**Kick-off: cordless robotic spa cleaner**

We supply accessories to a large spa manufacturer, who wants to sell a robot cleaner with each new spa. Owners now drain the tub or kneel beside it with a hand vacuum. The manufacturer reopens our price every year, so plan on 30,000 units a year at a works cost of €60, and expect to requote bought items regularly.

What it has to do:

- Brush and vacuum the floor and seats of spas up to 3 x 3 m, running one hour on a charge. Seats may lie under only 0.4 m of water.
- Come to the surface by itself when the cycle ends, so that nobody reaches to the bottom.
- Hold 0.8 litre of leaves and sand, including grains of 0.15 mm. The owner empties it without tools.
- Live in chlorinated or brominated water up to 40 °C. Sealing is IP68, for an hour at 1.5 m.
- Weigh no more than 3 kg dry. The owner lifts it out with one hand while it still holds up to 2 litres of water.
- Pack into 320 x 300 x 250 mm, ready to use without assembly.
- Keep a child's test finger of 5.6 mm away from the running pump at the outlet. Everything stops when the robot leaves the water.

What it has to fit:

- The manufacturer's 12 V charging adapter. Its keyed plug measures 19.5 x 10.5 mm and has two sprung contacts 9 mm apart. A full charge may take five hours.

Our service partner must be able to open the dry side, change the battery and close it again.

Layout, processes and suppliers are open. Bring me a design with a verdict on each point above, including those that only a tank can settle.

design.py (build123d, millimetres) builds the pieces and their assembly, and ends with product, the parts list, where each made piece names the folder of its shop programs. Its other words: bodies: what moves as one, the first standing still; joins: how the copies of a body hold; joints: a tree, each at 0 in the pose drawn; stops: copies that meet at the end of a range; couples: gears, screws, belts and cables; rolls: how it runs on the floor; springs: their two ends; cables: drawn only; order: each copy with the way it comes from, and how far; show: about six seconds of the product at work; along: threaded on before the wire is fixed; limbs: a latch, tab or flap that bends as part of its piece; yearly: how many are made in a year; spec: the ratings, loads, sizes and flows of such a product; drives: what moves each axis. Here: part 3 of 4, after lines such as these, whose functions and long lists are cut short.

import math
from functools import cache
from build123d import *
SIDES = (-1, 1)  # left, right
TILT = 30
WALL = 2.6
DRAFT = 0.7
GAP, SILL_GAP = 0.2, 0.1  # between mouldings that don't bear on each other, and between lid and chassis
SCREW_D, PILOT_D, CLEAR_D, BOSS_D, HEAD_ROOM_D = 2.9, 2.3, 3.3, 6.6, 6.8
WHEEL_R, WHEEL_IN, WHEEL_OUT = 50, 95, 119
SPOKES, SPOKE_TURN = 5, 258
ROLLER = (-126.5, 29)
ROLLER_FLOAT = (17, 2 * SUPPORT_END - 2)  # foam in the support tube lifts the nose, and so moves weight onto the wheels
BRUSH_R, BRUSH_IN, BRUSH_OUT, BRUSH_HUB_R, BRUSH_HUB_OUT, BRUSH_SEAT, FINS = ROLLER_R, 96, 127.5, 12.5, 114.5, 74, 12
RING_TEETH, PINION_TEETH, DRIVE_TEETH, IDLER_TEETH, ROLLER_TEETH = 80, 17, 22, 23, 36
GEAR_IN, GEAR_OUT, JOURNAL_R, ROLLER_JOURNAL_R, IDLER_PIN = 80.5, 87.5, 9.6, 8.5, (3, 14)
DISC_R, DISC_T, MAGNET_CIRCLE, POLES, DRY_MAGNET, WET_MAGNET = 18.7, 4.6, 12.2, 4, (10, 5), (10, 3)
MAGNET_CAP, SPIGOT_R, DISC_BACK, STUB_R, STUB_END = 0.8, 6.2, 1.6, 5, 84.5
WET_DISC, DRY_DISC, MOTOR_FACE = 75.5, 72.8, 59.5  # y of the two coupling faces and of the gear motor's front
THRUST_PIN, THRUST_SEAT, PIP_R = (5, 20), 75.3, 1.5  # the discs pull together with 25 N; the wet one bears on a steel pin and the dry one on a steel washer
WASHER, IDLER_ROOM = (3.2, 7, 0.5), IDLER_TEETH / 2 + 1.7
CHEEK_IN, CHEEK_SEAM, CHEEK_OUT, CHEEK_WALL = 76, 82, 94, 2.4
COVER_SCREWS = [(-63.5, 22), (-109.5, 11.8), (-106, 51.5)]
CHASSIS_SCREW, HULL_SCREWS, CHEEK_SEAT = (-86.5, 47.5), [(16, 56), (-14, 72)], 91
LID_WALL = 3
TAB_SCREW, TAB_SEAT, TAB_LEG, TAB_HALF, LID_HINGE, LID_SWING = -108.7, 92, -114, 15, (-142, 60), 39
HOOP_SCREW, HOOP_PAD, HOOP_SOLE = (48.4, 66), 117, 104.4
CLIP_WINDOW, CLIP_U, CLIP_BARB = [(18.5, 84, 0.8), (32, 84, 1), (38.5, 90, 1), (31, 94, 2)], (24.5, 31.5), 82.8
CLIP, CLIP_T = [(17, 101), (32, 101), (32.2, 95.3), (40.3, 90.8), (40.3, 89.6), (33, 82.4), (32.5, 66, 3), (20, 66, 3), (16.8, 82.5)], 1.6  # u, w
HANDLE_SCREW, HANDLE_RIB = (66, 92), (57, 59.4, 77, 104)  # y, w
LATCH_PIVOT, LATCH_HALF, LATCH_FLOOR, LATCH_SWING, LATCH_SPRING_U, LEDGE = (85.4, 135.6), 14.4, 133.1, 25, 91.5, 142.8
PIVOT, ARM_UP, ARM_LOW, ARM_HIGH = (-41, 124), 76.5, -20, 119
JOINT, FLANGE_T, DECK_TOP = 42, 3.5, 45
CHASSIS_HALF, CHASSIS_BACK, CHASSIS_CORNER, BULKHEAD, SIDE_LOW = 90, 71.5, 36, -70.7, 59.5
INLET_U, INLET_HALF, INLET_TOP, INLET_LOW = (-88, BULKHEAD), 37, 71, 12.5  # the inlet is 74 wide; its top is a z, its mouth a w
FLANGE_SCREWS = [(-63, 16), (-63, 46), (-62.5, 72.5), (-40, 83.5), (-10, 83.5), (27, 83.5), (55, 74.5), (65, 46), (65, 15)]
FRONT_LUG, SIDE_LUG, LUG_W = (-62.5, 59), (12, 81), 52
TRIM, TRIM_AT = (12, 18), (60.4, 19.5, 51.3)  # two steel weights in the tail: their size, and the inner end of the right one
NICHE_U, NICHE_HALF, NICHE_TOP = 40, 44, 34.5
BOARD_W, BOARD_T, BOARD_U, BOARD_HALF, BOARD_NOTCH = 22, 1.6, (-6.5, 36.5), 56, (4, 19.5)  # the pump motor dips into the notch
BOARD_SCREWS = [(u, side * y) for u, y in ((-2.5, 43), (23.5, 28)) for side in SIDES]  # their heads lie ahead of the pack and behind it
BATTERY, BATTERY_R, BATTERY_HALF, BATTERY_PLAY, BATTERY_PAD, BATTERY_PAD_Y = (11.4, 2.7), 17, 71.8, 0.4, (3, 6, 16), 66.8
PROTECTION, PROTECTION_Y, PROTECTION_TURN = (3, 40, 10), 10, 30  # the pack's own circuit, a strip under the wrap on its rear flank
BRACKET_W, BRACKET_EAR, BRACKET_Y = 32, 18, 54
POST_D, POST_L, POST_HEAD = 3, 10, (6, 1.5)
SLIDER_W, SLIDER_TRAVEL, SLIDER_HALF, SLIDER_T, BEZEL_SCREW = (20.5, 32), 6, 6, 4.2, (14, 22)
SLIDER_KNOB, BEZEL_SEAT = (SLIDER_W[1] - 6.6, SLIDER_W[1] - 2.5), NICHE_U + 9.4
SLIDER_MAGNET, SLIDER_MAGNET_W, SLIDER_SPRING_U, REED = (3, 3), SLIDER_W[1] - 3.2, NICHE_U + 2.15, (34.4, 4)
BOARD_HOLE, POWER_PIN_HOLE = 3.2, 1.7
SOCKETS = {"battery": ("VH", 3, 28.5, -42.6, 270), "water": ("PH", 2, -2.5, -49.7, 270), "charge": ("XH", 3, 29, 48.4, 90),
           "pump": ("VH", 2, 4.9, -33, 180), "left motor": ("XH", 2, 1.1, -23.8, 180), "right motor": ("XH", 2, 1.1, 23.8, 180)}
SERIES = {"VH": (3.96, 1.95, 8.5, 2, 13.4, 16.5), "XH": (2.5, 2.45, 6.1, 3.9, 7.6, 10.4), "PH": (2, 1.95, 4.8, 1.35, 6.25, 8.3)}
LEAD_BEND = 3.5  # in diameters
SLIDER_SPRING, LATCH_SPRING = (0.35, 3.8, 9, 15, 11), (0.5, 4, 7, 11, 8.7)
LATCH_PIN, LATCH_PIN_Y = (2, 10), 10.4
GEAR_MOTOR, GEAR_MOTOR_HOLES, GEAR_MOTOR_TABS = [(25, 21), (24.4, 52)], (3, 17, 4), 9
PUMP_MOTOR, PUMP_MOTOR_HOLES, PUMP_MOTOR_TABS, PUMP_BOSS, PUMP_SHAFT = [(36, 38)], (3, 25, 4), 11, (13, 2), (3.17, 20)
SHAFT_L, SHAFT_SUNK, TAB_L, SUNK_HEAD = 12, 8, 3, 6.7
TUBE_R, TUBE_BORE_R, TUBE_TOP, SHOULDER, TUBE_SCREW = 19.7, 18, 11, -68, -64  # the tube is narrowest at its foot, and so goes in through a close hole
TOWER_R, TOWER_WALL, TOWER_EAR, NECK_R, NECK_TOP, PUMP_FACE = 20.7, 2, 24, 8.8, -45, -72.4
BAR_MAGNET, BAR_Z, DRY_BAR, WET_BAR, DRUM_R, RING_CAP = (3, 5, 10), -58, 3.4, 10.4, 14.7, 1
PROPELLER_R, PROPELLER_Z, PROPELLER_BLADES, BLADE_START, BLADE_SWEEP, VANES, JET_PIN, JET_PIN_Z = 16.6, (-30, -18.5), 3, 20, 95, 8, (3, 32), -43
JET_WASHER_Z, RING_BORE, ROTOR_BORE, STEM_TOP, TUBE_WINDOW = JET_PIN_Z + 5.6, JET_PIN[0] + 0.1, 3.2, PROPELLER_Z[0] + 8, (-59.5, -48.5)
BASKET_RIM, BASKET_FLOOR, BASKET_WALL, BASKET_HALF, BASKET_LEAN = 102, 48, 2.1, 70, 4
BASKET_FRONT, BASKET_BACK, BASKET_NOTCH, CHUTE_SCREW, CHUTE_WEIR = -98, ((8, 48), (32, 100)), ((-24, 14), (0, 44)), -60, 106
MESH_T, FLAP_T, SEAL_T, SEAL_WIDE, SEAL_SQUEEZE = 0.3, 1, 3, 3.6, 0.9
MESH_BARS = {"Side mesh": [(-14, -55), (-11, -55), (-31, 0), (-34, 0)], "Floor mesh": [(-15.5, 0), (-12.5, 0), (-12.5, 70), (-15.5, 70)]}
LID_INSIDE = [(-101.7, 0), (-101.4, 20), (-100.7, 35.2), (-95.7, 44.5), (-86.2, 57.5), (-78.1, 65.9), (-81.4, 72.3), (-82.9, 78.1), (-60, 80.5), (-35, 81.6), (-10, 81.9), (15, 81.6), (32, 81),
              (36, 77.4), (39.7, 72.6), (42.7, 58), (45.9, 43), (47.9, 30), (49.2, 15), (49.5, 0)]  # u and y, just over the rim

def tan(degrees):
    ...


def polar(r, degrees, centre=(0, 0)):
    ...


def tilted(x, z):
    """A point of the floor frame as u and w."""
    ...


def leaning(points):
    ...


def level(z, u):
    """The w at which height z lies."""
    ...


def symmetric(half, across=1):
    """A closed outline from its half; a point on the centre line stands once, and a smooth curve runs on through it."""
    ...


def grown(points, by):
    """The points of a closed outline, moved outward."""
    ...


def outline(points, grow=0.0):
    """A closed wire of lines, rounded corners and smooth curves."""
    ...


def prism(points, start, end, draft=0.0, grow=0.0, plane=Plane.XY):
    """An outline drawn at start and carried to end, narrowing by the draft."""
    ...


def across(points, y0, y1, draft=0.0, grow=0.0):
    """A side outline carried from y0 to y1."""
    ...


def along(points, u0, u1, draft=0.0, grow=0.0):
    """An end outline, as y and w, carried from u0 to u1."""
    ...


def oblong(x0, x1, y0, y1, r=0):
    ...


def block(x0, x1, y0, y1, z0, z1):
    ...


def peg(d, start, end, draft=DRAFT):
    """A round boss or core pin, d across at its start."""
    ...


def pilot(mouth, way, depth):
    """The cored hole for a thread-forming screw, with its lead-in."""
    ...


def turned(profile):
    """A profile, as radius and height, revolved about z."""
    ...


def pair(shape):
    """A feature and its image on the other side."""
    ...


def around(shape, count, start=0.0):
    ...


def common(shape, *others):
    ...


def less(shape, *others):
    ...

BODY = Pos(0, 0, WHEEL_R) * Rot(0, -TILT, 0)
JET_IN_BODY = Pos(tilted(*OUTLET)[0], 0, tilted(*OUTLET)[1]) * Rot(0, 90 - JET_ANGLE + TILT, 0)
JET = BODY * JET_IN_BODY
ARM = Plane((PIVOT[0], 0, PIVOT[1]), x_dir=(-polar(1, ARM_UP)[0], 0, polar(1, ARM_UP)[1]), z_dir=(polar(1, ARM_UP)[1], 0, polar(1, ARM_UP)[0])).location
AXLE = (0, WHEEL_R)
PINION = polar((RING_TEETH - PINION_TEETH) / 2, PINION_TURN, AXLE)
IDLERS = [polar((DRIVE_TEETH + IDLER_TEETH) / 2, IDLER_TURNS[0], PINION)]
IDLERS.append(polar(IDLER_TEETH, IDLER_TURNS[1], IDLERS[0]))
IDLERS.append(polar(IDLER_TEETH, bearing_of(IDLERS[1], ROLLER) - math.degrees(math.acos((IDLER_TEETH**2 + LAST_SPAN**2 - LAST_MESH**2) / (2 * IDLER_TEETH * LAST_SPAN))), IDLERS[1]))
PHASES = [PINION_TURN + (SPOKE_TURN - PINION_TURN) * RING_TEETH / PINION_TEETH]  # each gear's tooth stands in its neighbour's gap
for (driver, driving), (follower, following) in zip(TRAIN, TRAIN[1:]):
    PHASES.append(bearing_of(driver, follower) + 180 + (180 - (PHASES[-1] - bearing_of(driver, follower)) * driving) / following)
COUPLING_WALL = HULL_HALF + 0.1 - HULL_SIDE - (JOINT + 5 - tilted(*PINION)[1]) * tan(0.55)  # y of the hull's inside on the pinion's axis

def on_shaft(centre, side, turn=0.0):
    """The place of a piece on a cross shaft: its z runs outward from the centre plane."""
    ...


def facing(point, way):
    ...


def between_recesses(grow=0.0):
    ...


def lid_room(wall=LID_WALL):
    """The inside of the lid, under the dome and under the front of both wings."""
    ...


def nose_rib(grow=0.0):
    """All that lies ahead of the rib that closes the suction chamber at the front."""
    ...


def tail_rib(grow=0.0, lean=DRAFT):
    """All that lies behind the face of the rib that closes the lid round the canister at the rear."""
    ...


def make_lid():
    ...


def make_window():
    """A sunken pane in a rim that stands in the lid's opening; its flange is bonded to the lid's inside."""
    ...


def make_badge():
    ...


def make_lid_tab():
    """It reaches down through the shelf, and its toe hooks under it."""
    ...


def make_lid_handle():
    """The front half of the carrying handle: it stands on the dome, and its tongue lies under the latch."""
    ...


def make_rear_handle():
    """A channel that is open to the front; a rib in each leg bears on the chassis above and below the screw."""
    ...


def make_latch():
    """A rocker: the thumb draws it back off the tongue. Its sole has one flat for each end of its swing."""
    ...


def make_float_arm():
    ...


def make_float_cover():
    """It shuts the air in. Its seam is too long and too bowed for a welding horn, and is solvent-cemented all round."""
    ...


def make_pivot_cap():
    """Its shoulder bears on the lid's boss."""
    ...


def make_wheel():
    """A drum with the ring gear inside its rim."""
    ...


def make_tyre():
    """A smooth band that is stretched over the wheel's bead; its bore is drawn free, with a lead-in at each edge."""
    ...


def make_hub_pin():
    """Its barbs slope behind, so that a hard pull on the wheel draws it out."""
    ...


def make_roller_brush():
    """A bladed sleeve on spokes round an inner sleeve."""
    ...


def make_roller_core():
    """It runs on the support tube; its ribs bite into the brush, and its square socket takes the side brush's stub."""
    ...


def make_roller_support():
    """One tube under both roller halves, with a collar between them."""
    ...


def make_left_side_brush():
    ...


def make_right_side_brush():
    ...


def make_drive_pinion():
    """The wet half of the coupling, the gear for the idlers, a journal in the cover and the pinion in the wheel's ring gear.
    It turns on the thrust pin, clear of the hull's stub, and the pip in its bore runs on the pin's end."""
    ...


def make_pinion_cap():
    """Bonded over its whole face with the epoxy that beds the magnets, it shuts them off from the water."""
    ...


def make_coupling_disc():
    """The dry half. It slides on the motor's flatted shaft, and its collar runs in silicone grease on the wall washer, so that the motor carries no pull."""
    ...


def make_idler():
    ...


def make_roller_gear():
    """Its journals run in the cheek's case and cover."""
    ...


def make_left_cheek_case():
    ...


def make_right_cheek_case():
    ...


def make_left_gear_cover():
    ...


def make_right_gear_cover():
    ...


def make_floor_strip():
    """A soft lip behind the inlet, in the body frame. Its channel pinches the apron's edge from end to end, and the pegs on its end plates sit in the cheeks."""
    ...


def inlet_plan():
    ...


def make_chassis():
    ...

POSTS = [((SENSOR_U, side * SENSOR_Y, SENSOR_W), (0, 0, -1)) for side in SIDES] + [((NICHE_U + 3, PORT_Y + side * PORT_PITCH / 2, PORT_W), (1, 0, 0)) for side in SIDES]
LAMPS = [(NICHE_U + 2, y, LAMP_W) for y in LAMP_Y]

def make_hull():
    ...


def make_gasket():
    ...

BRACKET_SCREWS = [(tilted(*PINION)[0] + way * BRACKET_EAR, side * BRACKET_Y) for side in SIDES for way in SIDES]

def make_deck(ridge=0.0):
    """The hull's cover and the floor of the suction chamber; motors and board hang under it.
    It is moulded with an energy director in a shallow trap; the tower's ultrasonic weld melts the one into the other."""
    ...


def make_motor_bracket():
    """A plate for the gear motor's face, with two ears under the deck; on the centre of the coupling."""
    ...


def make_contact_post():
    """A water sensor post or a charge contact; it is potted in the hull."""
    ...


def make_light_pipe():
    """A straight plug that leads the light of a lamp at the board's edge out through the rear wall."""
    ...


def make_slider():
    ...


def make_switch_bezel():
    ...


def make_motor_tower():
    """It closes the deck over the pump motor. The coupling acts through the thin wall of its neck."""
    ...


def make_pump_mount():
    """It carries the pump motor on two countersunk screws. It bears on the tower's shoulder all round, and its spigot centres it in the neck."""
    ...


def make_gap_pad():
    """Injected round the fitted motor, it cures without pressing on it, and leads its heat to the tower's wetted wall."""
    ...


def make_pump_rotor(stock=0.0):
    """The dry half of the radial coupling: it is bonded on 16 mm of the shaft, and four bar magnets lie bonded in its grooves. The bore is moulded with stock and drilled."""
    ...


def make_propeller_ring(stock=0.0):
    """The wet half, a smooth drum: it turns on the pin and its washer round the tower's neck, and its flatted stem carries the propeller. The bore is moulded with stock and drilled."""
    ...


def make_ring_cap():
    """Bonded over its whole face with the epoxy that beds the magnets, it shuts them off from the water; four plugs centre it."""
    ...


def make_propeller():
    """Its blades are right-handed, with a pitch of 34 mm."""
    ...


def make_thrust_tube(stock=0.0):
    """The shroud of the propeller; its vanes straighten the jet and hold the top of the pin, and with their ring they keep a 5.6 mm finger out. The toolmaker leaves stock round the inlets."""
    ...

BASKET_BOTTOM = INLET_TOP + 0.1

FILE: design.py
def basket_notch(grow=0.0):
    (x0, y0), (x1, y1) = BASKET_NOTCH
    flare = (y1 - y0) / (x1 - x0)
    return JET_IN_BODY * prism(symmetric([(x0, y0), (x1 + 12, y1 + 12 * flare)]), -150, 0, grow=grow)


def basket(inset=0.0):
    """A wedge with a level bottom, and two legs that reach back on either side of the pump."""
    (u0, w0), (u1, w1) = BASKET_BACK
    knee = (BASKET_BOTTOM - WHEEL_R - BASKET_FLOOR * math.cos(math.radians(TILT))) / math.sin(math.radians(TILT))
    side = [(-110, level(BASKET_BOTTOM, -110)), (knee, BASKET_FLOOR, 3), (u0, w0, 3), (u0 + (u1 - u0) * (120 - w0) / (w1 - w0), 120), (-110, 120)]
    plan = symmetric([(BASKET_FRONT - 0.5, 44, 12), (-76, BASKET_HALF, 9), (60, BASKET_HALF)])
    return less(common(prism(plan, BASKET_RIM + 8, 40, BASKET_LEAN, 8 * tan(BASKET_LEAN) - inset), across(side, -90, 90, grow=-inset)), basket_notch(inset))


def mesh_panels():
    """Each panel of the right side: the plane of its inner wall, its outline there, and the way its window is cored."""
    (u0, w0), (u1, w1) = BASKET_BACK
    (x0, y0), (x1, y1) = BASKET_NOTCH
    side = Plane((0, BASKET_HALF - BASKET_WALL, BASKET_RIM), x_dir=(1, 0, 0), z_dir=(0, -1, tan(BASKET_LEAN)))
    back = Plane((u0, 0, w0), x_dir=(0, -1, 0), z_dir=(w0 - w1, 0, u1 - u0)).offset(BASKET_WALL)
    floor = Plane((0, 0, BASKET_FLOOR + BASKET_WALL))
    flank = Plane(JET_IN_BODY * Plane((x0, y0, 0), x_dir=(0, 0, 1), z_dir=(y0 - y1, x1 - x0, 0)).offset(BASKET_WALL).location)
    return {"Side mesh": (side, [(-72, -4), (-72, -30), (-37, -50), (4.5, -50), (18, -21), (18, -4)], (0, 1, 0)),
            "Rear mesh": (back, [(-63.5, 3), (-48, 3), (-21, 39), (-21, 52), (-66.5, 52)], (0, 0, -1)),
            "Floor mesh": (floor, [(-37, 19), (4, 47.5), (4, 63), (-37, 63)], (0, 0, -1)),
            "Flank mesh": (flank, [(-110, 1.5), (-75, 34), (-45, 1.5)], (0, 0, -1))}


def mesh_windows(name):
    """The openings behind a panel, on both sides of its bar if it has one."""
    plane, points, way = mesh_panels()[name]
    opening = Face(outline(points, -2.5))
    faces = (opening - Face(outline(MESH_BARS[name]))).faces() if name in MESH_BARS else [opening]
    depth = (BASKET_WALL + 0.3) / abs(plane.z_dir.dot(Vector(way)))
    return [Solid.extrude(Pos(Vector(way) * -0.3) * (plane * face), Vector(way) * (depth + 0.3)) for face in faces]


def mesh(name):
    with BuildPart() as panel:
        with BuildSketch():
            Polygon(*mesh_panels()[name][1], align=None)
        extrude(amount=MESH_T, dir=(0, 0, 1))
    return panel.part


def make_side_mesh():
    return mesh("Side mesh")


def make_rear_mesh():
    return mesh("Rear mesh")


def make_floor_mesh():
    return mesh("Floor mesh")


def make_flank_mesh():
    return mesh("Flank mesh")


def mesh_places(name):
    """A panel on the right wall, and the same panel turned over on the left."""
    plane = mesh_panels()[name][0]
    flip = lambda v: Vector(v.X, -v.Y, v.Z)
    return [BODY * plane.location, BODY * Plane(flip(plane.origin + plane.z_dir * MESH_T), x_dir=flip(plane.x_dir), z_dir=-flip(plane.z_dir)).location]


def over_floor(rise):
    return across(leaning([(-200, BASKET_BOTTOM + rise), (0, BASKET_BOTTOM + rise), (0, 220), (-200, 220)]), -90, 90)


CHUTE_SEAT = level(BASKET_BOTTOM, CHUTE_SCREW) + 7


def inside_clips(grow=0.0):
    return between_recesses(grow - LID_WALL - GAP - CLIP_T)


def make_canister():
    """Its rim follows the lid's inside within 0.4 mm all round, and carries the seal that shuts this gap."""
    catch = CLIP_WINDOW[0][1] + 0.15
    with BuildPart() as canister:
        add(common(block(-120, 60, -90, 90, BASKET_RIM - 2, BASKET_RIM), lid_room(LID_WALL + 0.4)))
        add([nose_rib(2.6), tail_rib(0.4)], mode=Mode.SUBTRACT)
        # two leaves hang from the rim and cover the lid's windows, in which their barbs stand; a finger presses each in with 4 N, below the lid's edge
        leaf = less(common(across(CLIP, 70, 90), inside_clips(CLIP_T)), inside_clips())
        barb = along([(CLIP_BARB - 1.6, catch), (CLIP_BARB, catch), (CLIP_BARB - 0.1, catch + 1), (CLIP_BARB - 1.6, catch + 5.5)], *CLIP_U)
        add([*pair(leaf), *pair(barb)])
        add(common(basket(), block(-120, 60, -90, 90, 0, BASKET_RIM - 1)))
        add(less(basket(BASKET_WALL), peg(10.2, (CHUTE_SCREW, 0, 40), (CHUTE_SCREW, 0, CHUTE_SEAT))), mode=Mode.SUBTRACT)
        frame = less(prism(inlet_plan(), 85, 50, DRAFT, 5.4), prism(inlet_plan(), 85, 50, -DRAFT, 3.2))
        add(less(common(frame, over_floor(-1.5)), over_floor(1)))
        add(prism(inlet_plan(), 50, 85, DRAFT, 0.4), mode=Mode.SUBTRACT)
        add([peg(HEAD_ROOM_D, (CHUTE_SCREW, 0, CHUTE_SEAT - 2), (CHUTE_SCREW, 0, 45), -DRAFT), peg(CLEAR_D, (CHUTE_SCREW, 0, CHUTE_SEAT + 1), (CHUTE_SCREW, 0, CHUTE_SEAT - 3))], mode=Mode.SUBTRACT)
        add([window for name in mesh_panels() for opening in mesh_windows(name) for window in pair(opening)], mode=Mode.SUBTRACT)
    return canister.part


SEAL_EDGES = [grown(symmetric(LID_INSIDE), by) for by in (SEAL_SQUEEZE, SEAL_SQUEEZE - SEAL_WIDE)]


def make_rim_seal():
    """A frame of closed-cell foam that is stuck on the canister's rim; the lid squeezes it by a quarter of its width."""
    with BuildPart() as seal:
        with BuildSketch(Plane.XY.offset(BASKET_RIM)):
            add(Face(outline(SEAL_EDGES[0]), [outline(SEAL_EDGES[1])]))
        extrude(amount=SEAL_T, dir=UP)
    return seal.part


def chute_body(inset=0.0):
    hood = [(-93, 40), (-92.2, 104, 22), (-68, 123, 50), (-36, 131), (-10, 132), (-10, 40)]
    return common(across(hood, -50, 50, grow=-inset), prism(symmetric([(-110, INLET_HALF + 4.4), (0, INLET_HALF + 5.8)]), 55, 140, 1.2, -inset))


def behind_chute():
    return across([(BULKHEAD + 3.8, 30), (BULKHEAD + 4.7, CHUTE_WEIR), (-36, 127), (-35.8, 145), (0, 145), (0, 30)], -60, 60)


def make_inlet_chute():
    """It leads the water up under the window and turns it to the rear; its rear wall clamps the flap."""
    with BuildPart() as chute:
        add(chute_body())
        add(less(chute_body(1.6), prism(oblong(BULKHEAD + 2, BULKHEAD + 6, -50, 50), CHUTE_WEIR, 55, DRAFT)), mode=Mode.SUBTRACT)
        add(behind_chute(), mode=Mode.SUBTRACT)
        add(over_floor(BASKET_WALL + 0.05), mode=Mode.INTERSECT)
        add(less(block(BULKHEAD, BULKHEAD + 6, -INLET_HALF - 2.6, INLET_HALF + 2.6, 40, 80), over_floor(BASKET_WALL + 0.8 * FLAP_T)), mode=Mode.SUBTRACT)
        add([peg(BOSS_D, (CHUTE_SCREW, 0, CHUTE_SEAT + 10), (CHUTE_SCREW, 0, CHUTE_SEAT)), prism(oblong(BULKHEAD + 3, CHUTE_SCREW - 2, -0.9, 0.9), CHUTE_SEAT + 10, CHUTE_SEAT + 1, DRAFT)])
        add(pilot((CHUTE_SCREW, 0, CHUTE_SEAT), (0, 0, 1), 8.4), mode=Mode.SUBTRACT)
    return chute.part


def on_floor(u):
    """The x at which u lies on the canister's level floor."""
    return (u - (BASKET_BOTTOM + BASKET_WALL - WHEEL_R) * math.sin(math.radians(TILT))) / math.cos(math.radians(TILT))


FLAP = symmetric([(on_floor(INLET_U[0] - 1.6), INLET_HALF + 2, 2), (on_floor(BULKHEAD + 7), INLET_HALF + 2, 2), (on_floor(BULKHEAD + 7), 10, 2), (on_floor(CHUTE_SCREW) + 10, 9, 4)])
FLAP_SEAT, FLAP_ROOT, FLAP_LIFT = BASKET_BOTTOM + BASKET_WALL, on_floor(BULKHEAD), 45
FLAP_EYE = (on_floor(CHUTE_SCREW) - 0.3, 0), (13.4, 10.8)


def make_inlet_flap():
    """A check valve over the inlet; its tail goes round the boss of the chute's screw."""
    with BuildPart() as flap:
        with BuildSketch(Plane.XY.offset(FLAP_SEAT)):
            add(Face(outline(FLAP)))
            with Locations(FLAP_EYE[0]):
                SlotOverall(*FLAP_EYE[1], mode=Mode.SUBTRACT)
        extrude(amount=FLAP_T, dir=(0, 0, 1))
    return flap.part


# ---------------------------------------------------------------- board, springs and bought parts
BOARD = symmetric([(BOARD_U[1], BOARD_HALF, 2), (BOARD_U[0], BOARD_HALF, 2), (BOARD_U[0], BOARD_NOTCH[1], 1), (*BOARD_NOTCH, 2)])


def make_main_board():
    with BuildPart() as board:
        with BuildSketch():
            add(Face(outline(BOARD)))
            with Locations(*BOARD_SCREWS):
                Circle(BOARD_HOLE / 2, mode=Mode.SUBTRACT)
            for series, poles, u, y, turn in (SOCKETS["battery"], SOCKETS["pump"]):
                with Locations(*[polar((pin - (poles - 1) / 2) * SERIES[series][0], turn + 90, (u, y)) for pin in range(poles)]):
                    Circle(POWER_PIN_HOLE / 2, mode=Mode.SUBTRACT)
        extrude(amount=BOARD_T)
    return board.part


def make_socket(series, poles):
    """A keyed header with the plug in it; the leads leave toward +x."""
    pitch, margin, high, behind, before, plugged = SERIES[series]
    half = (poles - 1) * pitch / 2 + margin
    with BuildPart() as socket:
        add(block(-behind, before, -half, half, 0, high))
        add(block(before, plugged, 0.8 - half, half - 0.8, 0.8, high - 0.8))
        add(block(plugged - 1, plugged, -half, half, high - 1.5, high))
    return socket.part


def socket_place(name):
    _, _, u, y, turn = SOCKETS[name]
    return Pos(u, y, BOARD_W + BOARD_T) * Rot(0, 0, turn)


def socket(name):
    return BODY * socket_place(name) * make_socket(*SOCKETS[name][:2])


def coil(wire, outer, coils, free, fitted):
    with BuildPart() as spring:
        with BuildSketch():
            Circle(outer / 2)
            Circle(outer / 2 - wire, mode=Mode.SUBTRACT)
        extrude(amount=fitted)
    return spring.part


def make_latch_spring():
    return coil(*LATCH_SPRING)


def make_slider_spring():
    return coil(*SLIDER_SPRING)


def pan_screw(d, length, head, high, point):
    """A cross-recessed pan head screw; its shank points to -z."""
    with BuildPart() as screw:
        add(turned([(0, -length), (point[0] / 2, -length), (d / 2, point[1] - length), (d / 2, 0), (head / 2, 0), (head / 2, high * 0.5), (head * 0.3, high), (0, high)]))
        add(around(across([(-0.5 * d, high + 0.1), (-0.1 * d, high * 0.35), (0.1 * d, high * 0.35), (0.5 * d, high + 0.1)], -0.3, 0.3), 1), mode=Mode.SUBTRACT)
        add(along([(-0.5 * d, high + 0.1), (-0.1 * d, high * 0.35), (0.1 * d, high * 0.35), (0.5 * d, high + 0.1)], -0.3, 0.3), mode=Mode.SUBTRACT)
    return screw.part


def make_tapping_screw(length):
    return pan_screw(SCREW_D, length, 5.5, 2.4, (0.6, 2.3))


def make_sunk_screw():
    with BuildPart() as screw:
        add(turned([(0, -6), (1.2, -6), (1.5, -5.7), (1.5, 1.5 - SUNK_HEAD / 2), (SUNK_HEAD / 2, 0), (0, 0)]))
    return screw.part


def make_rod(d, length, bevel=0.2):
    """A dowel pin or a disc magnet."""
    with BuildPart() as rod:
        Cylinder(d / 2, length, align=(Align.CENTER, Align.CENTER, Align.MIN))
        chamfer(rod.edges().filter_by(GeomType.CIRCLE), bevel)
    return rod.part


def make_latch_pin():
    """A slotted spring pin to ISO 8752, as fitted."""
    d, length = LATCH_PIN
    with BuildPart() as pin:
        add(make_rod(d, length))
        add([peg(d - 0.8, (0, 0, 0), (0, 0, length), 0), block(0, d, -0.1, 0.1, 0, length)], mode=Mode.SUBTRACT)
    return pin.part


def make_bar_magnet():
    with BuildPart() as magnet:
        Box(*BAR_MAGNET, align=(Align.MIN, Align.CENTER, Align.MIN))
    return magnet.part


def motor_case(steps, boss, shaft_d, holes, tabs):
    """A motor's can, from its front face back; steps are diameters and depths, holes the thread, its pitch circle and depth."""
    d, circle, depth = holes
    with BuildPart() as case:
        add([peg(boss[0], (0, 0, 0), (0, 0, boss[1]), 0), *(peg(across_can, (0, 0, 0), (0, 0, -long), 0) for across_can, long in steps)])
        add([block(-1.2, 1.2, side * tabs - 0.25, side * tabs + 0.25, -steps[-1][1] - TAB_L, -steps[-1][1]) for side in SIDES])
        add([peg(d, (side * circle / 2, 0, 0), (side * circle / 2, 0, -depth), 0) for side in SIDES], mode=Mode.SUBTRACT)
        add(peg(shaft_d + 0.06, (0, 0, boss[1]), (0, 0, -SHAFT_SUNK), 0), mode=Mode.SUBTRACT)
    return case.part


def make_gear_motor():
    return motor_case(GEAR_MOTOR, (7, 2.5), 4, GEAR_MOTOR_HOLES, GEAR_MOTOR_TABS)


def make_gear_motor_shaft():
    with BuildPart() as shaft:
        add(peg(4, (0, 0, -SHAFT_SUNK), (0, 0, SHAFT_L), 0))
        add(block(1.5, 3, -3, 3, 3.5, SHAFT_L), mode=Mode.SUBTRACT)
    return shaft.part


def make_pump_motor():
    return motor_case(PUMP_MOTOR, PUMP_BOSS, PUMP_SHAFT[0], PUMP_MOTOR_HOLES, PUMP_MOTOR_TABS)


def make_pump_motor_shaft():
    with BuildPart() as shaft:
        add(peg(PUMP_SHAFT[0], (0, 0, -SHAFT_SUNK), (0, 0, PUMP_SHAFT[1]), 0))
    return shaft.part


def make_battery_pad():
    """A soft pad that is stuck on the -x side of the pack."""
    thick, long, wide = BATTERY_PAD
    wrap = math.degrees(wide / (BATTERY_R + thick / 2))
    with BuildPart() as pad:
        with BuildSketch(Plane.XZ.rotated((0, 0, 180 - wrap / 2))):
            add(Face(outline(oblong(BATTERY_R, BATTERY_R + thick, -long / 2, long / 2))))
        revolve(axis=Axis.Z, revolution_arc=wrap)
    return pad.part


def make_washer():
    bore, outside, thick = WASHER
    with BuildPart() as washer:
        with BuildSketch():
            Circle(outside / 2)
            Circle(bore / 2, mode=Mode.SUBTRACT)
        extrude(amount=thick)
    return washer.part


def make_battery():
    """Two 32700 cells in line, with their tabs, insulators and wrap."""
    thick, long, wide = PROTECTION
    with BuildPart() as pack:
        Cylinder(BATTERY_R, 2 * BATTERY_HALF, rotation=(90, 0, 0))
        fillet(pack.edges().filter_by(GeomType.CIRCLE), 1)
        add(Rot(0, -PROTECTION_TURN, 0) * across(oblong(BATTERY_R - 3, BATTERY_R + thick, -wide / 2, wide / 2, 1), PROTECTION_Y, PROTECTION_Y + long))
    return pack.part


# ---------------------------------------------------------------- places of the screws: the head's seat, and the way the head faces
def both(u, y, w, way):
    return [BODY * facing((u, side * y, w), (way[0], side * way[1], way[2])) for side in SIDES]


UP, DOWN, REAR = (0, 0, 1), (0, 0, -1), (1, 0, 0)
MOTORS = [on_shaft(PINION, side, TILT) * Pos(0, 0, MOTOR_FACE) for side in SIDES]
PINIONS = [on_shaft(PINION, side, PHASES[0]) for side in SIDES]
SCREWS = {"Flange screw": (9.5, [place for at in FLANGE_SCREWS for place in both(*at, JOINT - FLANGE_T, DOWN)]),
          "Board screw": (9.5, [BODY * facing((*at, BOARD_W), DOWN) for at in BOARD_SCREWS]),
          "Bracket screw": (9.5, [BODY * facing((*at, BRACKET_W - WALL), DOWN) for at in BRACKET_SCREWS]),
          "Mount screw": (9.5, [JET * facing((0, side * TOWER_EAR, PUMP_FACE), DOWN) for side in SIDES]),
          "Tube screw": (9.5, [JET * facing((0.25 - TUBE_R, 0, TUBE_SCREW), (-1, 0, 0))]),
          "Bezel screw": (9.5, both(BEZEL_SEAT, *BEZEL_SCREW, REAR)),
          "Chassis screw": (9.5, [place for at in (FRONT_LUG, SIDE_LUG) for place in both(*at, LUG_W + 2, UP)]),
          "Cover screw": (9.5, [on_shaft(at, side) * Pos(0, 0, CHEEK_SEAT) for side in SIDES for at in COVER_SCREWS]),
          "Axle screw": (13, [on_shaft(at, side) * Pos(0, 0, CHEEK_SEAT) for side in SIDES for at in HULL_SCREWS]),
          "Cheek screw": (22, [on_shaft(CHASSIS_SCREW, side) * Pos(0, 0, CHEEK_SEAT) for side in SIDES]),
          "Brush screw": (22, [on_shaft(ROLLER, side) * Pos(0, 0, BRUSH_SEAT) for side in SIDES]),
          "Handle screw": (9.5, both(CHASSIS_BACK + 8, *HANDLE_SCREW, REAR)),
          "Hoop screw": (9.5, both(*HOOP_SCREW, HOOP_PAD - 2, DOWN)),
          "Tab screw": (9.5, [BODY * facing((TAB_SCREW, 0, TAB_SEAT - 2.2), DOWN)]),
          "Chute screw": (9.5, [BODY * facing((CHUTE_SCREW, 0, CHUTE_SEAT - 2), DOWN)])}


@cache
def tapping_screw(length):
    return make_tapping_screw(length)


def screws(name):
    length, places = SCREWS[name]
    return [place * tapping_screw(length) for place in places]


if __name__ == "__main__":
    wheel, tyre, hub_pin, pivot_cap = make_wheel(), make_tyre(), make_hub_pin(), make_pivot_cap()
    roller_brush, roller_core, roller_gear = make_roller_brush(), make_roller_core(), make_roller_gear()
    pinion, disc, idler, bracket = make_drive_pinion(), make_coupling_disc(), make_idler(), make_motor_bracket()
    gear_motor, gear_shaft, post, light_pipe = make_gear_motor(), make_gear_motor_shaft(), make_contact_post(), make_light_pipe()
    side_mesh, rear_mesh, floor_mesh, flank_mesh = make_side_mesh(), make_rear_mesh(), make_floor_mesh(), make_flank_mesh()
    dry_magnet, wet_magnet, bar_magnet, pinion_cap = make_rod(*DRY_MAGNET), make_rod(*WET_MAGNET), make_bar_magnet(), make_pinion_cap()
    idler_pin, latch_pin, washer, trim_weight = make_rod(*IDLER_PIN), make_latch_pin(), make_washer(), make_rod(*TRIM, 1.2)
    motor_screw, pump_screw, thrust_pin = pan_screw(3, 6, 5.6, 2.4, (2.3, 0.4)), make_sunk_screw(), make_rod(*THRUST_PIN)
    motor_socket = make_socket(*SOCKETS["left motor"][:2])
    rollers = [on_shaft(ROLLER, side, PHASES[-1]) for side in SIDES]
    poles = [Rot(0, 0, 360 * k / POLES) for k in range(POLES)]
    cheeks, battery_pad = Plane.XZ.location, make_battery_pad()
    assembly = Compound(children=[
        BODY * make_hull(),  # Hull-1
        BODY * make_gasket(),  # Gasket-1
        BODY * make_deck(),  # Deck-1
        *[place * trim_weight for place in both(*TRIM_AT, (0, 1, 0))],  # Trim weight
        BODY * make_chassis(),  # Chassis-1
        BODY * Pos(BATTERY[0], 0, BATTERY[1]) * make_battery(),  # Battery-1
        *[BODY * Plane((BATTERY[0], side * BATTERY_PAD_Y, BATTERY[1]), x_dir=DOWN, z_dir=(0, 1, 0)).location * battery_pad for side in SIDES],  # Battery pad
        BODY * Pos(0, 0, BOARD_W) * make_main_board(),  # Main board-1
        socket("battery"),  # Battery socket-1
        socket("water"),  # Water socket-1
        socket("charge"),  # Charge socket-1
        socket("pump"),  # Pump socket-1
        *[BODY * socket_place(f"{side} motor") * motor_socket for side in ("left", "right")],  # Socket
        *[BODY * facing(at, way) * post for at, way in POSTS],  # Contact post
        *[BODY * facing(at, REAR) * light_pipe for at in LAMPS],  # Light pipe
        BODY * make_slider(),  # Slider-1
        BODY * facing((NICHE_U + 0.2, 0, SLIDER_MAGNET_W), REAR) * make_rod(*SLIDER_MAGNET),  # Slider magnet-1
        BODY * Pos(SLIDER_SPRING_U, 0, SLIDER_W[0] - SLIDER_SPRING[-1]) * make_slider_spring(),  # Slider spring-1
        BODY * make_switch_bezel(),  # Switch bezel-1

        *[BODY * Pos(tilted(*PINION)[0], 0, tilted(*PINION)[1]) * Rot(0, 0, 90 - 90 * side) * bracket for side in SIDES],  # Motor bracket
        *[place * gear_motor for place in MOTORS],  # Gear motor
        *[place * Pos(0, 0, MOTOR_FACE) * gear_shaft for place in PINIONS],  # Gear motor shaft
        *[place * Pos(way * GEAR_MOTOR_HOLES[1] / 2, 0, WALL) * motor_screw for place in MOTORS for way in SIDES],  # Motor screw
        *[place * disc for place in PINIONS],  # Coupling disc
        *[place * pole * Pos(MAGNET_CIRCLE, 0, DRY_DISC - DRY_MAGNET[1]) * dry_magnet for place in PINIONS for pole in poles],  # Dry magnet
        *[on_shaft(PINION, side) * Pos(0, 0, COUPLING_WALL - WASHER[2]) * washer for side in SIDES],  # Wall washer
        *[on_shaft(PINION, side) * Pos(0, 0, THRUST_SEAT) * thrust_pin for side in SIDES],  # Thrust pin
        *[place * pinion for place in PINIONS],  # Drive pinion
        *[place * pole * Pos(MAGNET_CIRCLE, 0, WET_DISC + MAGNET_CAP) * wet_magnet for place in PINIONS for pole in poles],  # Wet magnet
        *[place * pinion_cap for place in PINIONS],  # Pinion cap
        cheeks * make_left_cheek_case(),  # Left cheek case-1
        cheeks * make_right_cheek_case(),  # Right cheek case-1
        cheeks * make_left_gear_cover(),  # Left gear cover-1
        cheeks * make_right_gear_cover(),  # Right gear cover-1
        *[on_shaft(at, side) * Pos(0, 0, CHEEK_IN + 1) * idler_pin for side in SIDES for at in IDLERS],  # Idler pin
        *[on_shaft(at, side, turn) * idler for side in SIDES for at, turn in zip(IDLERS, PHASES[1:])],  # Idler
        *[place * roller_gear for place in rollers],  # Roller gear
        on_shaft(ROLLER, 1) * make_roller_support(),  # Roller support-1
        on_shaft(ROLLER, 1) * Pos(0, 0, -ROLLER_FLOAT[1] / 2) * make_rod(*ROLLER_FLOAT),  # Roller float-1
        *[place * roller_core for place in rollers],  # Roller core
        *[place * roller_brush for place in rollers],  # Roller brush
        rollers[0] * make_left_side_brush(),  # Left side brush-1
        rollers[1] * make_right_side_brush(),  # Right side brush-1
        BODY * make_floor_strip(),  # Floor strip-1
        *[on_shaft(AXLE, side, SPOKE_TURN) * wheel for side in SIDES],  # Wheel
        *[on_shaft(AXLE, side) * tyre for side in SIDES],  # Tyre
        *[on_shaft(AXLE, side) * hub_pin for side in SIDES],  # Hub pin
        JET * make_motor_tower(),  # Motor tower-1
        JET * make_pump_mount(),  # Pump mount-1
        JET * Pos(0, 0, PUMP_FACE) * make_pump_motor(),  # Pump motor-1
        JET * Pos(0, 0, PUMP_FACE) * make_pump_motor_shaft(),  # Pump motor shaft-1
        JET * make_gap_pad(),  # Gap pad-1
        *[JET * Pos(way * PUMP_MOTOR_HOLES[1] / 2, 0, SHOULDER - TOWER_WALL) * pump_screw for way in SIDES],  # Pump screw
        JET * make_pump_rotor(),  # Pump rotor-1
        *[JET * pole * Pos(DRY_BAR, 0, BAR_Z) * bar_magnet for pole in poles],  # Rotor magnet
        JET * Pos(0, 0, JET_PIN_Z) * make_rod(*JET_PIN),  # Propeller pin-1
        JET * Pos(0, 0, JET_WASHER_Z) * washer,  # Thrust washer-1
        JET * make_propeller_ring(),  # Propeller ring-1
        *[JET * pole * Pos(WET_BAR, 0, BAR_Z) * bar_magnet for pole in poles],  # Ring magnet
        JET * make_ring_cap(),  # Ring cap-1
        JET * make_propeller(),  # Propeller-1
        JET * make_thrust_tube(),  # Thrust tube-1
        BODY * make_rear_handle(),  # Rear handle-1
        BODY * make_latch(),  # Latch-1
        *[BODY * facing((LATCH_PIVOT[0], side * LATCH_PIN_Y, LATCH_PIVOT[1]), (0, side, 0)) * latch_pin for side in SIDES],  # Latch pin
        BODY * Pos(LATCH_SPRING_U, 0, LATCH_FLOOR) * make_latch_spring(),  # Latch spring-1
        BODY * make_lid(),  # Lid-1
        BODY * make_window(),  # Window-1
        BODY * make_badge(),  # Badge-1
        BODY * make_lid_tab(),  # Lid tab-1
        BODY * make_lid_handle(),  # Lid handle-1
        ARM * make_float_arm(),  # Float arm-1
        ARM * make_float_cover(),  # Float cover-1
        *[on_shaft(PIVOT, side) * pivot_cap for side in SIDES],  # Pivot cap
        BODY * make_canister(),  # Canister-1
        BODY * make_rim_seal(),  # Rim seal-1
        *[place * side_mesh for place in mesh_places("Side mesh")],  # Side mesh
        *[place * rear_mesh for place in mesh_places("Rear mesh")],  # Rear mesh
        *[place * floor_mesh for place in mesh_places("Floor mesh")],  # Floor mesh
        *[place * flank_mesh for place in mesh_places("Flank mesh")],  # Flank mesh
        Location() * make_inlet_flap(),  # Inlet flap-1
        BODY * make_inlet_chute(),  # Inlet chute-1
        *screws("Flange screw"),  # Flange screw
        *screws("Board screw"),  # Board screw
        *screws("Bracket screw"),  # Bracket screw
        *screws("Mount screw"),  # Mount screw
        *screws("Tube screw"),  # Tube screw
        *screws("Bezel screw"),  # Bezel screw
        *screws("Chassis screw"),  # Chassis screw
        *screws("Cover screw"),  # Cover screw
        *screws("Axle screw"),  # Axle screw
        *screws("Cheek screw"),  # Cheek screw
        *screws("Brush screw"),  # Brush screw
        *screws("Handle screw"),  # Handle screw
        *screws("Hoop screw"),  # Hoop screw
        *screws("Tab screw"),  # Tab screw
        *screws("Chute screw"),  # Chute screw
    ])


# ---------------------------------------------------------------- the product
def spot(place, x=0.0, y=0.0, z=0.0):
    return [round(v, 3) for v in (place * Pos(x, y, z)).position]


def heading(place, x=0.0, y=0.0, z=0.0):
    return [round(b - a, 5) for a, b in zip(place.position, (place * Pos(x, y, z)).position)]


def copies(name, count, first=1):
    return [f"{name}-{k}" for k in range(first, first + count)]


def made(name, material, finish, **more):
    return {name: {"folder": name.lower().replace(" ", "_"), "material": material, "finish": finish, **more}}


def tapped(holes, pitch):
    d, circle, depth = holes
    return [{"male": False, "d": d, "pitch": pitch, "from": [side * circle / 2, 0, 0], "to": [side * circle / 2, 0, -depth]} for side in SIDES]


def put(names, way=None, travel=30, **more):
    return {"put": [names] if isinstance(names, str) else names, **({"from": list(way), "travel": travel} if way else {}), **more}


def group(name, *steps):
    return {"group": name, "steps": list(steps)}


def fastened(name, *which):
    return put([f"{name}-{k}" for k in which or range(1, len(SCREWS[name][1]) + 1)], heading(SCREWS[name][1][(which or [1])[0] - 1], z=1), SCREWS[name][0] + 15)


def lead(d, colour, socket_name, pin, start, way, *points):
    """A lead from a terminal, through points of the body frame, into its plug. A lead from the hull turns up round the board's end;
    it lies slack for so long a run that the deck lifts 50 mm and the plug can be seen and gripped."""
    series, poles, _, _, turn = SOCKETS[socket_name]
    pitch, _, high, _, _, plugged = SERIES[series]
    place = socket_place(socket_name) * Pos(plugged, (pin - (poles + 1) / 2) * pitch, high / 2)
    mouth, out = place.position, Vector(heading(place, x=1))
    bow = [(mouth - Vector(UP) * 2 * LEAD_BEND * d, out), (mouth + (out - Vector(UP)) * LEAD_BEND * d, UP)] if turn != 180 else []
    stops = [Vector(at) for at in (start, *points, *(at for at, _ in bow), mouth)]
    ways = [way, *((b - a).normalized() + (c - b).normalized() for a, b, c in zip(stops, stops[1:len(points) + 1], stops[2:])), *(to for _, to in bow), -out]
    return {"d": d, "finish": f"{colour} plastic", "through": [["frame", spot(BODY, *at), heading(BODY, *Vector(to).normalized())] for at, to in zip(stops, ways)]}


def battery_leads():
    starts = [polar(BATTERY_R + PROTECTION[0] / 2, PROTECTION_TURN + turn, BATTERY) for turn in (10, 0, -10)]
    return [lead(d, colour, "battery", k + 1, (u, PROTECTION_Y, w), (0, -1, 0), (u, -8, w), (u + 0.4, -35, w + 0.4))
            for k, ((u, w), (d, colour)) in enumerate(zip(starts, ((1.8, "red"), (1.3, "white"), (1.8, "black"))))]


def gear_motor_leads(side):
    (u, w), y, name = tilted(*PINION), side * (MOTOR_FACE - GEAR_MOTOR[-1][1] - TAB_L / 2), f"{NAMES[side > 0]} motor"
    return [lead(1.2, "red", name, 1 + (side < 0), (u, y, w + GEAR_MOTOR_TABS + 0.25), UP, (u, side * 7.6, 25.8), (u + 0.7, side * 13, 27.5), (u + 4, side * 21, 27), (-18, side * 25, 26.6)),
            lead(1.2, "black", name, 2 - (side < 0), (u + 1.2, y, w - GEAR_MOTOR_TABS), (1, 0, 0.2), (-17.5, side * 7, 5.5), (-14, side * 15, 11), (-15.3, side * 22, 20.5))]


def pump_leads():
    u, _, w = spot(JET_IN_BODY, z=PUMP_FACE - PUMP_MOTOR[0][1] - TAB_L / 2)
    return [lead(1.6, "black", "pump", 1, (u, -PUMP_MOTOR_TABS, w), (-0.3, -1, 0), (-26.5, -21, 29), (-21, -30, 28.5)),
            lead(1.6, "red", "pump", 2, (u, PUMP_MOTOR_TABS, w), (-1, -0.4, 0.1), (-32, 1, 30), (-33, -22, 29.5), (-24, -34, 28.5))]


def post_leads():
    """Each ends in a sleeve that is crimped on its post; the sleeves are left out"""
    (left, right, near, far) = (Vector(at) - Vector(way) * POST_L for at, way in POSTS)
    return [lead(1.1, "blue", "water", 2, left, UP, (-11, -8, 4), (-9.5, 4, 4.5), (-9, 10, 9), (-9, 4, 14), (-6, -20, 16)),
            lead(1.1, "blue", "water", 1, right, UP, (-12.5, 8, 6), (-11.5, -6, 9), (-8, -30, 13)),
            lead(1.3, "red", "charge", 3, near, (-1, 0, 0), (27.5, -30, 18), (28, -15, 18.5), (31, 10, 17), (31, 45, 16.5)),
            lead(1.3, "black", "charge", 1, far, (-1, 0, 0), (29.2, -23.5, 16.5), (29, -16, 16), (32.5, -3, 14.5), (33.5, 15, 14.5), (33, 45, 14.5))]


NAVY, YELLOW, GREY, BLACK, PALE = "#1f3563 plastic", "#e6f014 plastic", "#8a8b8d plastic", "#1b1b1d plastic", "#e4e2da plastic"
SOFT_BLACK = "black rubber"
GEAR_MOTOR_NAME = "spur gear motor 25 mm, 6 V, 170 rpm, 0.1 N m"
PUMP_MOTOR_NAME = "brushless DC motor 36 mm with built-in driver, 6 V, 4200 rpm, 32 mN m, 3 A, limited to 4.5 A, with lock and heat cut-out"
ACROSS = [0, 1, 0]
W_UP, W_DOWN, U_REAR, JET_UP, JET_DOWN = heading(BODY, z=1), heading(BODY, z=-1), heading(BODY, x=1), heading(JET, z=1), heading(JET, z=-1)
NAMES = ("left", "right")


def cross_hinge(name, centre, **more):
    return {"name": name, "type": "hinge", "on": "frame", "moves": name, "at": [centre[0], 0, centre[1]], "axis": ACROSS, **more}


def side_bodies(k):
    side, n = NAMES[k], k + 1
    return {f"{side} wheel": [f"Wheel-{n}", f"Tyre-{n}"],
            f"{side} pinion": [f"Gear motor shaft-{n}", f"Coupling disc-{n}", f"Drive pinion-{n}", f"Pinion cap-{n}", *copies("Dry magnet", POLES, POLES * k + 1), *copies("Wet magnet", POLES, POLES * k + 1)],
            **{f"{side} idler {j}": [f"Idler-{3 * k + j}"] for j in (1, 2, 3)},
            f"{side} roller": [f"Roller gear-{n}", f"Roller core-{n}", f"Roller brush-{n}", f"{side.title()} side brush-1", f"Brush screw-{n}"]}


def side_joints(k):
    side = NAMES[k]
    joints = [cross_hinge(f"{side} wheel", AXLE), cross_hinge(f"{side} pinion", PINION), *[cross_hinge(f"{side} idler {j + 1}", at) for j, at in enumerate(IDLERS)], cross_hinge(f"{side} roller", ROLLER)]
    return [{**joint, "at": [joint["at"][0], SIDES[k] * CHEEK_OUT, joint["at"][2]]} for joint in joints]


def side_couples(k):
    side, n = NAMES[k], k + 1
    train = [(f"{side} pinion", f"Drive pinion-{n}", DRIVE_TEETH), *[(f"{side} idler {j}", f"Idler-{3 * k + j}", IDLER_TEETH) for j in (1, 2, 3)], (f"{side} roller", f"Roller gear-{n}", ROLLER_TEETH)]
    return [{"follows": f"{side} pinion", "drive": f"{side} wheel", "ratio": RING_TEETH / PINION_TEETH, "between": [f"Drive pinion-{n}", f"Wheel-{n}"]},
            *[{"follows": b[0], "drive": a[0], "ratio": -a[2] / b[2], "between": [b[1], a[1]]} for a, b in zip(train, train[1:])]]


def side_joins(k):
    side, n = NAMES[k].title(), k + 1
    return [[f"Tyre-{n}", f"Wheel-{n}", "press"], [f"Hub pin-{n}", f"{side} cheek case-1", "snap"],
            *[[magnet, f"Coupling disc-{n}", "glue"] for magnet in copies("Dry magnet", POLES, POLES * k + 1)],
            *[[magnet, f"Drive pinion-{n}", "glue"] for magnet in copies("Wet magnet", POLES, POLES * k + 1)],
            [f"Pinion cap-{n}", f"Drive pinion-{n}", "glue"], [f"Wall washer-{n}", "Hull-1", "glue"], [f"Thrust pin-{n}", "Hull-1", "glue"], [f"Trim weight-{n}", "Deck-1", "glue"],
            [f"Wet magnet-{POLES * k + 1}", f"Dry magnet-{POLES * k + 1}", "magnet"],  # all four pairs pull, through the hull's wall
            [f"Roller brush-{n}", f"Roller core-{n}", "press"], [f"Pivot cap-{n}", "Lid-1", "snap"], [f"Latch pin-{n}", "Latch-1", "press"]]


def drive_unit(k):
    n, out = k + 1, [0, SIDES[k], 0]
    return [group(f"{NAMES[k]} disc", put(f"Coupling disc-{n}"), put(copies("Dry magnet", POLES, POLES * k + 1), out, 10)),
            group(f"{NAMES[k]} drive", put(f"Motor bracket-{n}"), put([f"Gear motor-{n}", f"Gear motor shaft-{n}"], [0, -SIDES[k], 0]), put(copies("Motor screw", 2, 2 * k + 1), out, 15), put(f"@{NAMES[k]} disc", out, 20))]


def cheek_steps(k):
    side, n, out = NAMES[k].title(), k + 1, [0, SIDES[k], 0]
    return [group(f"{NAMES[k]} wet disc", put(f"Drive pinion-{n}"), put(copies("Wet magnet", POLES, POLES * k + 1), [0, -SIDES[k], 0], 10), put(f"Pinion cap-{n}", [0, -SIDES[k], 0], 10)),
            put(f"Thrust pin-{n}", out), put(f"@{NAMES[k]} wet disc", out, 40), put(copies("Idler pin", 3, 3 * k + 1), out),
            *[put(gear, out) for gear in (*copies("Idler", 3, 3 * k + 1), f"Roller gear-{n}")], put(f"{side} gear cover-1", out, 50),
            fastened("Cover screw", 3 * k + 1, 3 * k + 2, 3 * k + 3), fastened("Axle screw", 2 * k + 1, 2 * k + 2), fastened("Cheek screw", n),
            put(f"{side} side brush-1", out, 70), fastened("Brush screw", n) | {"travel": 80},
            group(f"{NAMES[k]} tyred wheel", put(f"Wheel-{n}"), put(f"Tyre-{n}", out)), put(f"@{NAMES[k]} tyred wheel", out, 40), put(f"Hub pin-{n}", out)]


BOARD_SOCKETS = ["Battery socket-1", "Water socket-1", "Charge socket-1", "Pump socket-1", *copies("Socket", 2)]
MESHES = [copy for name in ("Side mesh", "Rear mesh", "Floor mesh", "Flank mesh") for copy in copies(name, 2)]

product = {
    "name": "Cordless robotic spa cleaner",
    "yearly": 30000,
    "pieces": {
        **made("Hull", "PC-ABS", BLACK), **made("Deck", "PC-ABS", GREY, set=True), **made("Motor tower", "PC-ABS", GREY), **made("Chassis", "PC-ABS", GREY), **made("Gasket", "rubber EPDM", SOFT_BLACK),
        **made("Main board", "FR4", "green plastic"), **made("Contact post", "stainless steel 316", "stainless steel"), **made("Light pipe", "PC", "clear"),
        **made("Slider", "ABS", YELLOW), **made("Slider spring", "stainless steel 304", "stainless steel"), **made("Switch bezel", "ABS", BLACK),
        **made("Motor bracket", "PA6-GF30", BLACK), **made("Coupling disc", "PA6", PALE), **made("Drive pinion", "PBT-GF30", PALE), **made("Pinion cap", "PBT-GF30", PALE),
        **made("Left cheek case", "PC-ABS", GREY), **made("Right cheek case", "PC-ABS", GREY), **made("Left gear cover", "PC-ABS", GREY), **made("Right gear cover", "PC-ABS", GREY),
        **made("Idler", "acetal (POM)", PALE), **made("Roller gear", "acetal (POM)", PALE), **made("Roller support", "acetal (POM)", BLACK), **made("Roller core", "ABS", BLACK),
        **made("Roller brush", "TPE", SOFT_BLACK), **made("Left side brush", "TPU", SOFT_BLACK), **made("Right side brush", "TPU", SOFT_BLACK), **made("Floor strip", "TPE", SOFT_BLACK),
        **made("Wheel", "acetal (POM)", GREY), **made("Tyre", "TPU", SOFT_BLACK), **made("Hub pin", "acetal (POM)", GREY),
        **made("Pump mount", "PA6-GF30", BLACK), **made("Pump rotor", "ABS", PALE), **made("Propeller ring", "PPS-GF40", BLACK), **made("Ring cap", "PPS-GF40", BLACK),
        **made("Propeller", "PPS-GF40", BLACK), **made("Thrust tube", "ABS", PALE),
        **made("Rear handle", "ASA", YELLOW), **made("Latch", "acetal (POM)", NAVY), **made("Latch spring", "stainless steel 304", "stainless steel"),
        **made("Lid", "ASA", NAVY), **made("Window", "PC", "clear"), **made("Badge", "ABS", "chrome"), **made("Lid tab", "acetal (POM)", BLACK), **made("Lid handle", "ASA", NAVY),
        **made("Float arm", "ASA", NAVY), **made("Float cover", "ASA", YELLOW), **made("Pivot cap", "acetal (POM)", GREY),
        **made("Canister", "ABS", BLACK), **made("Rim seal", "foam", SOFT_BLACK), **made("Inlet chute", "PC", "clear"), **made("Inlet flap", "silicone", "#d9dcdc rubber"),
        # the fabric is polyester mesh of 100 micrometres, drawn as a closed sheet
        **made("Side mesh", "fabric", "white fabric"), **made("Rear mesh", "fabric", "white fabric"), **made("Floor mesh", "fabric", "white fabric"), **made("Flank mesh", "fabric", "white fabric"),
        "Battery": {"bought": "lithium iron phosphate battery pack, two 32700 cells, 6.4 V 6 Ah, with protection circuit and thermistor", "finish": "blue plastic", "grams": 300},
        "Roller float": {"bought": "closed-cell polyethylene foam cord, %g x %g" % ROLLER_FLOAT, "finish": "grey rubber", "material": "foam", "grams": 0.8},
        "Battery pad": {"bought": "self-adhesive foam tape, %g x %g x %g" % BATTERY_PAD, "finish": SOFT_BLACK, "material": "foam", "grams": 0.05},
        **{name: {"bought": "JST %s connector, %d poles, side-entry header and plug, " % SOCKETS[use][:2] + f"{amperes} A a pole", "finish": "white plastic", "material": "PA6", "grams": grams}
           for name, use, amperes, grams in (("Battery socket", "battery", 10, 2.2), ("Pump socket", "pump", 10, 1.5), ("Charge socket", "charge", 3, 0.7), ("Water socket", "water", 2, 0.3), ("Socket", "left motor", 3, 0.5))},
        "Gear motor": {"bought": GEAR_MOTOR_NAME, "finish": "zinc steel", "material": "steel", "grams": 92, "threads": tapped(GEAR_MOTOR_HOLES, 0.5)},
        "Gear motor shaft": {"bought": GEAR_MOTOR_NAME, "finish": "steel", "material": "steel", "grams": 1.9},
        "Pump motor": {"bought": PUMP_MOTOR_NAME, "finish": "zinc steel", "material": "steel", "grams": 120, "threads": tapped(PUMP_MOTOR_HOLES, 0.5)},
        "Pump motor shaft": {"bought": PUMP_MOTOR_NAME, "finish": "steel", "material": "steel", "grams": 1.7},
        "Gap pad": {"bought": "two-part silicone thermal gap filler, 3 W/m K, 1.3 ml", "finish": "grey rubber", "material": "silicone", "grams": 4},
        # the poles of neighbouring magnets alternate
        **{name: {"bought": "neodymium disc magnet N42, %g x %g, epoxy coated" % size, "finish": "black paint", "material": "neodymium", "grams": grams}
           for name, size, grams in (("Dry magnet", DRY_MAGNET, 2.9), ("Wet magnet", WET_MAGNET, 1.8))},
        "Slider magnet": {"bought": "samarium-cobalt disc magnet, %g x %g, proof against water" % SLIDER_MAGNET, "finish": "steel", "grams": 0.17},
        **{name: {"bought": "neodymium block magnet N42, %g x %g x %g, epoxy coated" % BAR_MAGNET, "finish": "black paint", "material": "neodymium", "grams": 1.1} for name in ("Rotor magnet", "Ring magnet")},
        **{name: {"bought": "ISO2338 %gx%g" % size, "material": "stainless steel 316", "finish": "stainless steel"} for name, size in (("Idler pin", IDLER_PIN), ("Thrust pin", THRUST_PIN), ("Propeller pin", JET_PIN), ("Trim weight", TRIM))},
        **{name: {"bought": "ISO7089 M3", "material": "stainless steel 316", "finish": "stainless steel"} for name in ("Thrust washer", "Wall washer")},
        "Latch pin": {"bought": "slotted spring pin ISO 8752, %g x %g" % LATCH_PIN, "material": "stainless steel 304", "finish": "stainless steel", "grams": 0.15},
        # the motors' screws are set with thread lock
        "Motor screw": {"bought": "ISO7045 M3x6"},
        "Pump screw": {"bought": "ISO10642 M3x6"},
        **{name: {"bought": f"TAPPING {SCREW_D}x{length}", "material": "stainless steel 316", "finish": "stainless steel"} for name, (length, _) in SCREWS.items()},
    },
    "bodies": {
        "frame": ["Hull-1"], **side_bodies(0), **side_bodies(1),
        "propeller": ["Pump motor shaft-1", "Pump rotor-1", "Propeller ring-1", "Ring cap-1", "Propeller-1", *copies("Rotor magnet", POLES), *copies("Ring magnet", POLES)],
        "lid": ["Lid-1", "Window-1", "Badge-1", "Lid tab-1", "Tab screw-1", "Lid handle-1", *copies("Hoop screw", 2), *copies("Pivot cap", 2), "Canister-1", "Rim seal-1", *MESHES, "Inlet flap-1", "Inlet chute-1", "Chute screw-1"],
        "float arm": ["Float arm-1", "Float cover-1"],
        "latch": ["Latch-1", *copies("Latch pin", 2)],
        "slider": ["Slider-1", "Slider magnet-1"],
    },
    "joins": [
        *side_joins(0), *side_joins(1),
        ["Motor tower-1", "Deck-1", "weld"], ["Float cover-1", "Float arm-1", "glue"],
        ["Window-1", "Lid-1", "glue"], ["Badge-1", "Lid-1", "glue"], ["Canister-1", "Lid-1", "snap"], ["Rim seal-1", "Canister-1", "glue"],
        ["Floor strip-1", "Chassis-1", "press"], ["Roller float-1", "Roller support-1", "press"], ["Gap pad-1", "Pump motor-1", "glue"],
        *[[copy, "Hull-1", "glue"] for copy in (*copies("Contact post", 4), *copies("Light pipe", 2))], *[[copy, "Canister-1", "glue"] for copy in MESHES],
        *[[copy, "Main board-1", "solder"] for copy in BOARD_SOCKETS], *[[copy, "Battery-1", "glue"] for copy in copies("Battery pad", 2)],
        ["Slider magnet-1", "Slider-1", "glue"], ["Propeller pin-1", "Motor tower-1", "glue"], ["Pump rotor-1", "Pump motor shaft-1", "glue"], ["Propeller-1", "Propeller ring-1", "glue"], ["Ring cap-1", "Propeller ring-1", "glue"],
        *[[copy, "Pump rotor-1", "glue"] for copy in copies("Rotor magnet", POLES)], *[[copy, "Propeller ring-1", "glue"] for copy in copies("Ring magnet", POLES)],
        ["Ring magnet-1", "Rotor magnet-1", "magnet"],  # all four pairs pull, through the tower's neck
    ],
    "joints": [
        *side_joints(0), *side_joints(1),
        {"name": "propeller", "type": "hinge", "on": "frame", "moves": "propeller", "at": spot(JET, z=PROPELLER_Z[0]), "axis": JET_DOWN},
        {"name": "latch", "type": "hinge", "on": "frame", "moves": "latch", "at": spot(BODY, LATCH_PIVOT[0], 0, LATCH_PIVOT[1]), "axis": ACROSS, "range": [0, LATCH_SWING]},
        {"name": "slider", "type": "slide", "on": "frame", "moves": "slider", "at": spot(BODY, SLIDER_SPRING_U, 0, SLIDER_W[0]), "axis": W_DOWN, "range": [0, SLIDER_TRAVEL]},
        # the lid has no pin: it swings on its hooked tab, and comes off at the end of this range
        cross_hinge("lid", LID_HINGE, axis=[0, -1, 0], range=[0, LID_SWING], after={"latch": LATCH_SWING}, holds_by="hand"),
        # under water the float's lift holds the arm up; in air it falls to its lower stop
        cross_hinge("float arm", PIVOT, on="lid", range=[ARM_LOW - ARM_UP, ARM_HIGH - ARM_UP], holds_by="posed"),
    ],
    "stops": [{"joint": "float arm", "at": end - ARM_UP, "between": ["Float arm-1", "Lid-1"]} for end in (ARM_LOW, ARM_HIGH)]
    + [{"joint": "latch", "at": end, "between": ["Latch-1", "Rear handle-1"]} for end in (0, LATCH_SWING)]
    + [{"joint": "slider", "at": end, "between": ["Slider-1", "Hull-1"]} for end in (0, SLIDER_TRAVEL)],
    "couples": [*side_couples(0), *side_couples(1)],
    "limbs": [{"name": "flap", "of": "Inlet flap-1", "box": [[FLAP[0][0] - 30, -50, FLAP_SEAT - 1], [FLAP_ROOT, 50, FLAP_SEAT + 2]], "at": [FLAP_ROOT, 0, FLAP_SEAT + FLAP_T / 2], "axis": ACROSS, "range": [0, FLAP_LIFT]}],
    "springs": [{"copy": "Latch spring-1", "from": ["frame", spot(BODY, LATCH_SPRING_U, 0, LATCH_FLOOR)], "to": ["latch", spot(BODY, LATCH_SPRING_U, 0, LATCH_FLOOR + LATCH_SPRING[-1])]},
                {"copy": "Slider spring-1", "from": ["frame", spot(BODY, SLIDER_SPRING_U, 0, SLIDER_W[0] - SLIDER_SPRING[-1])], "to": ["slider", spot(BODY, SLIDER_SPRING_U, 0, SLIDER_W[0])]}],
    "rolls": {"along": [-1, 0, 0], "wheels": [["left wheel", "Tyre-1"], ["right wheel", "Tyre-2"]]},
    # A wheel's coupling slips at 0.15 N m. The pump's peak is its motor's current limit, at which its coupling is about to slip.
    "drives": [*[{"joint": f"{side} wheel", "by": [f"Gear motor-{k + 1}", f"Gear motor shaft-{k + 1}"], "rated": 0.35, "peak": 0.55, "speed": 210} for k, side in enumerate(NAMES)],
               {"joint": "propeller", "by": ["Pump motor-1", "Pump motor shaft-1"], "rated": 0.032, "peak": 0.05, "speed": 25200}],
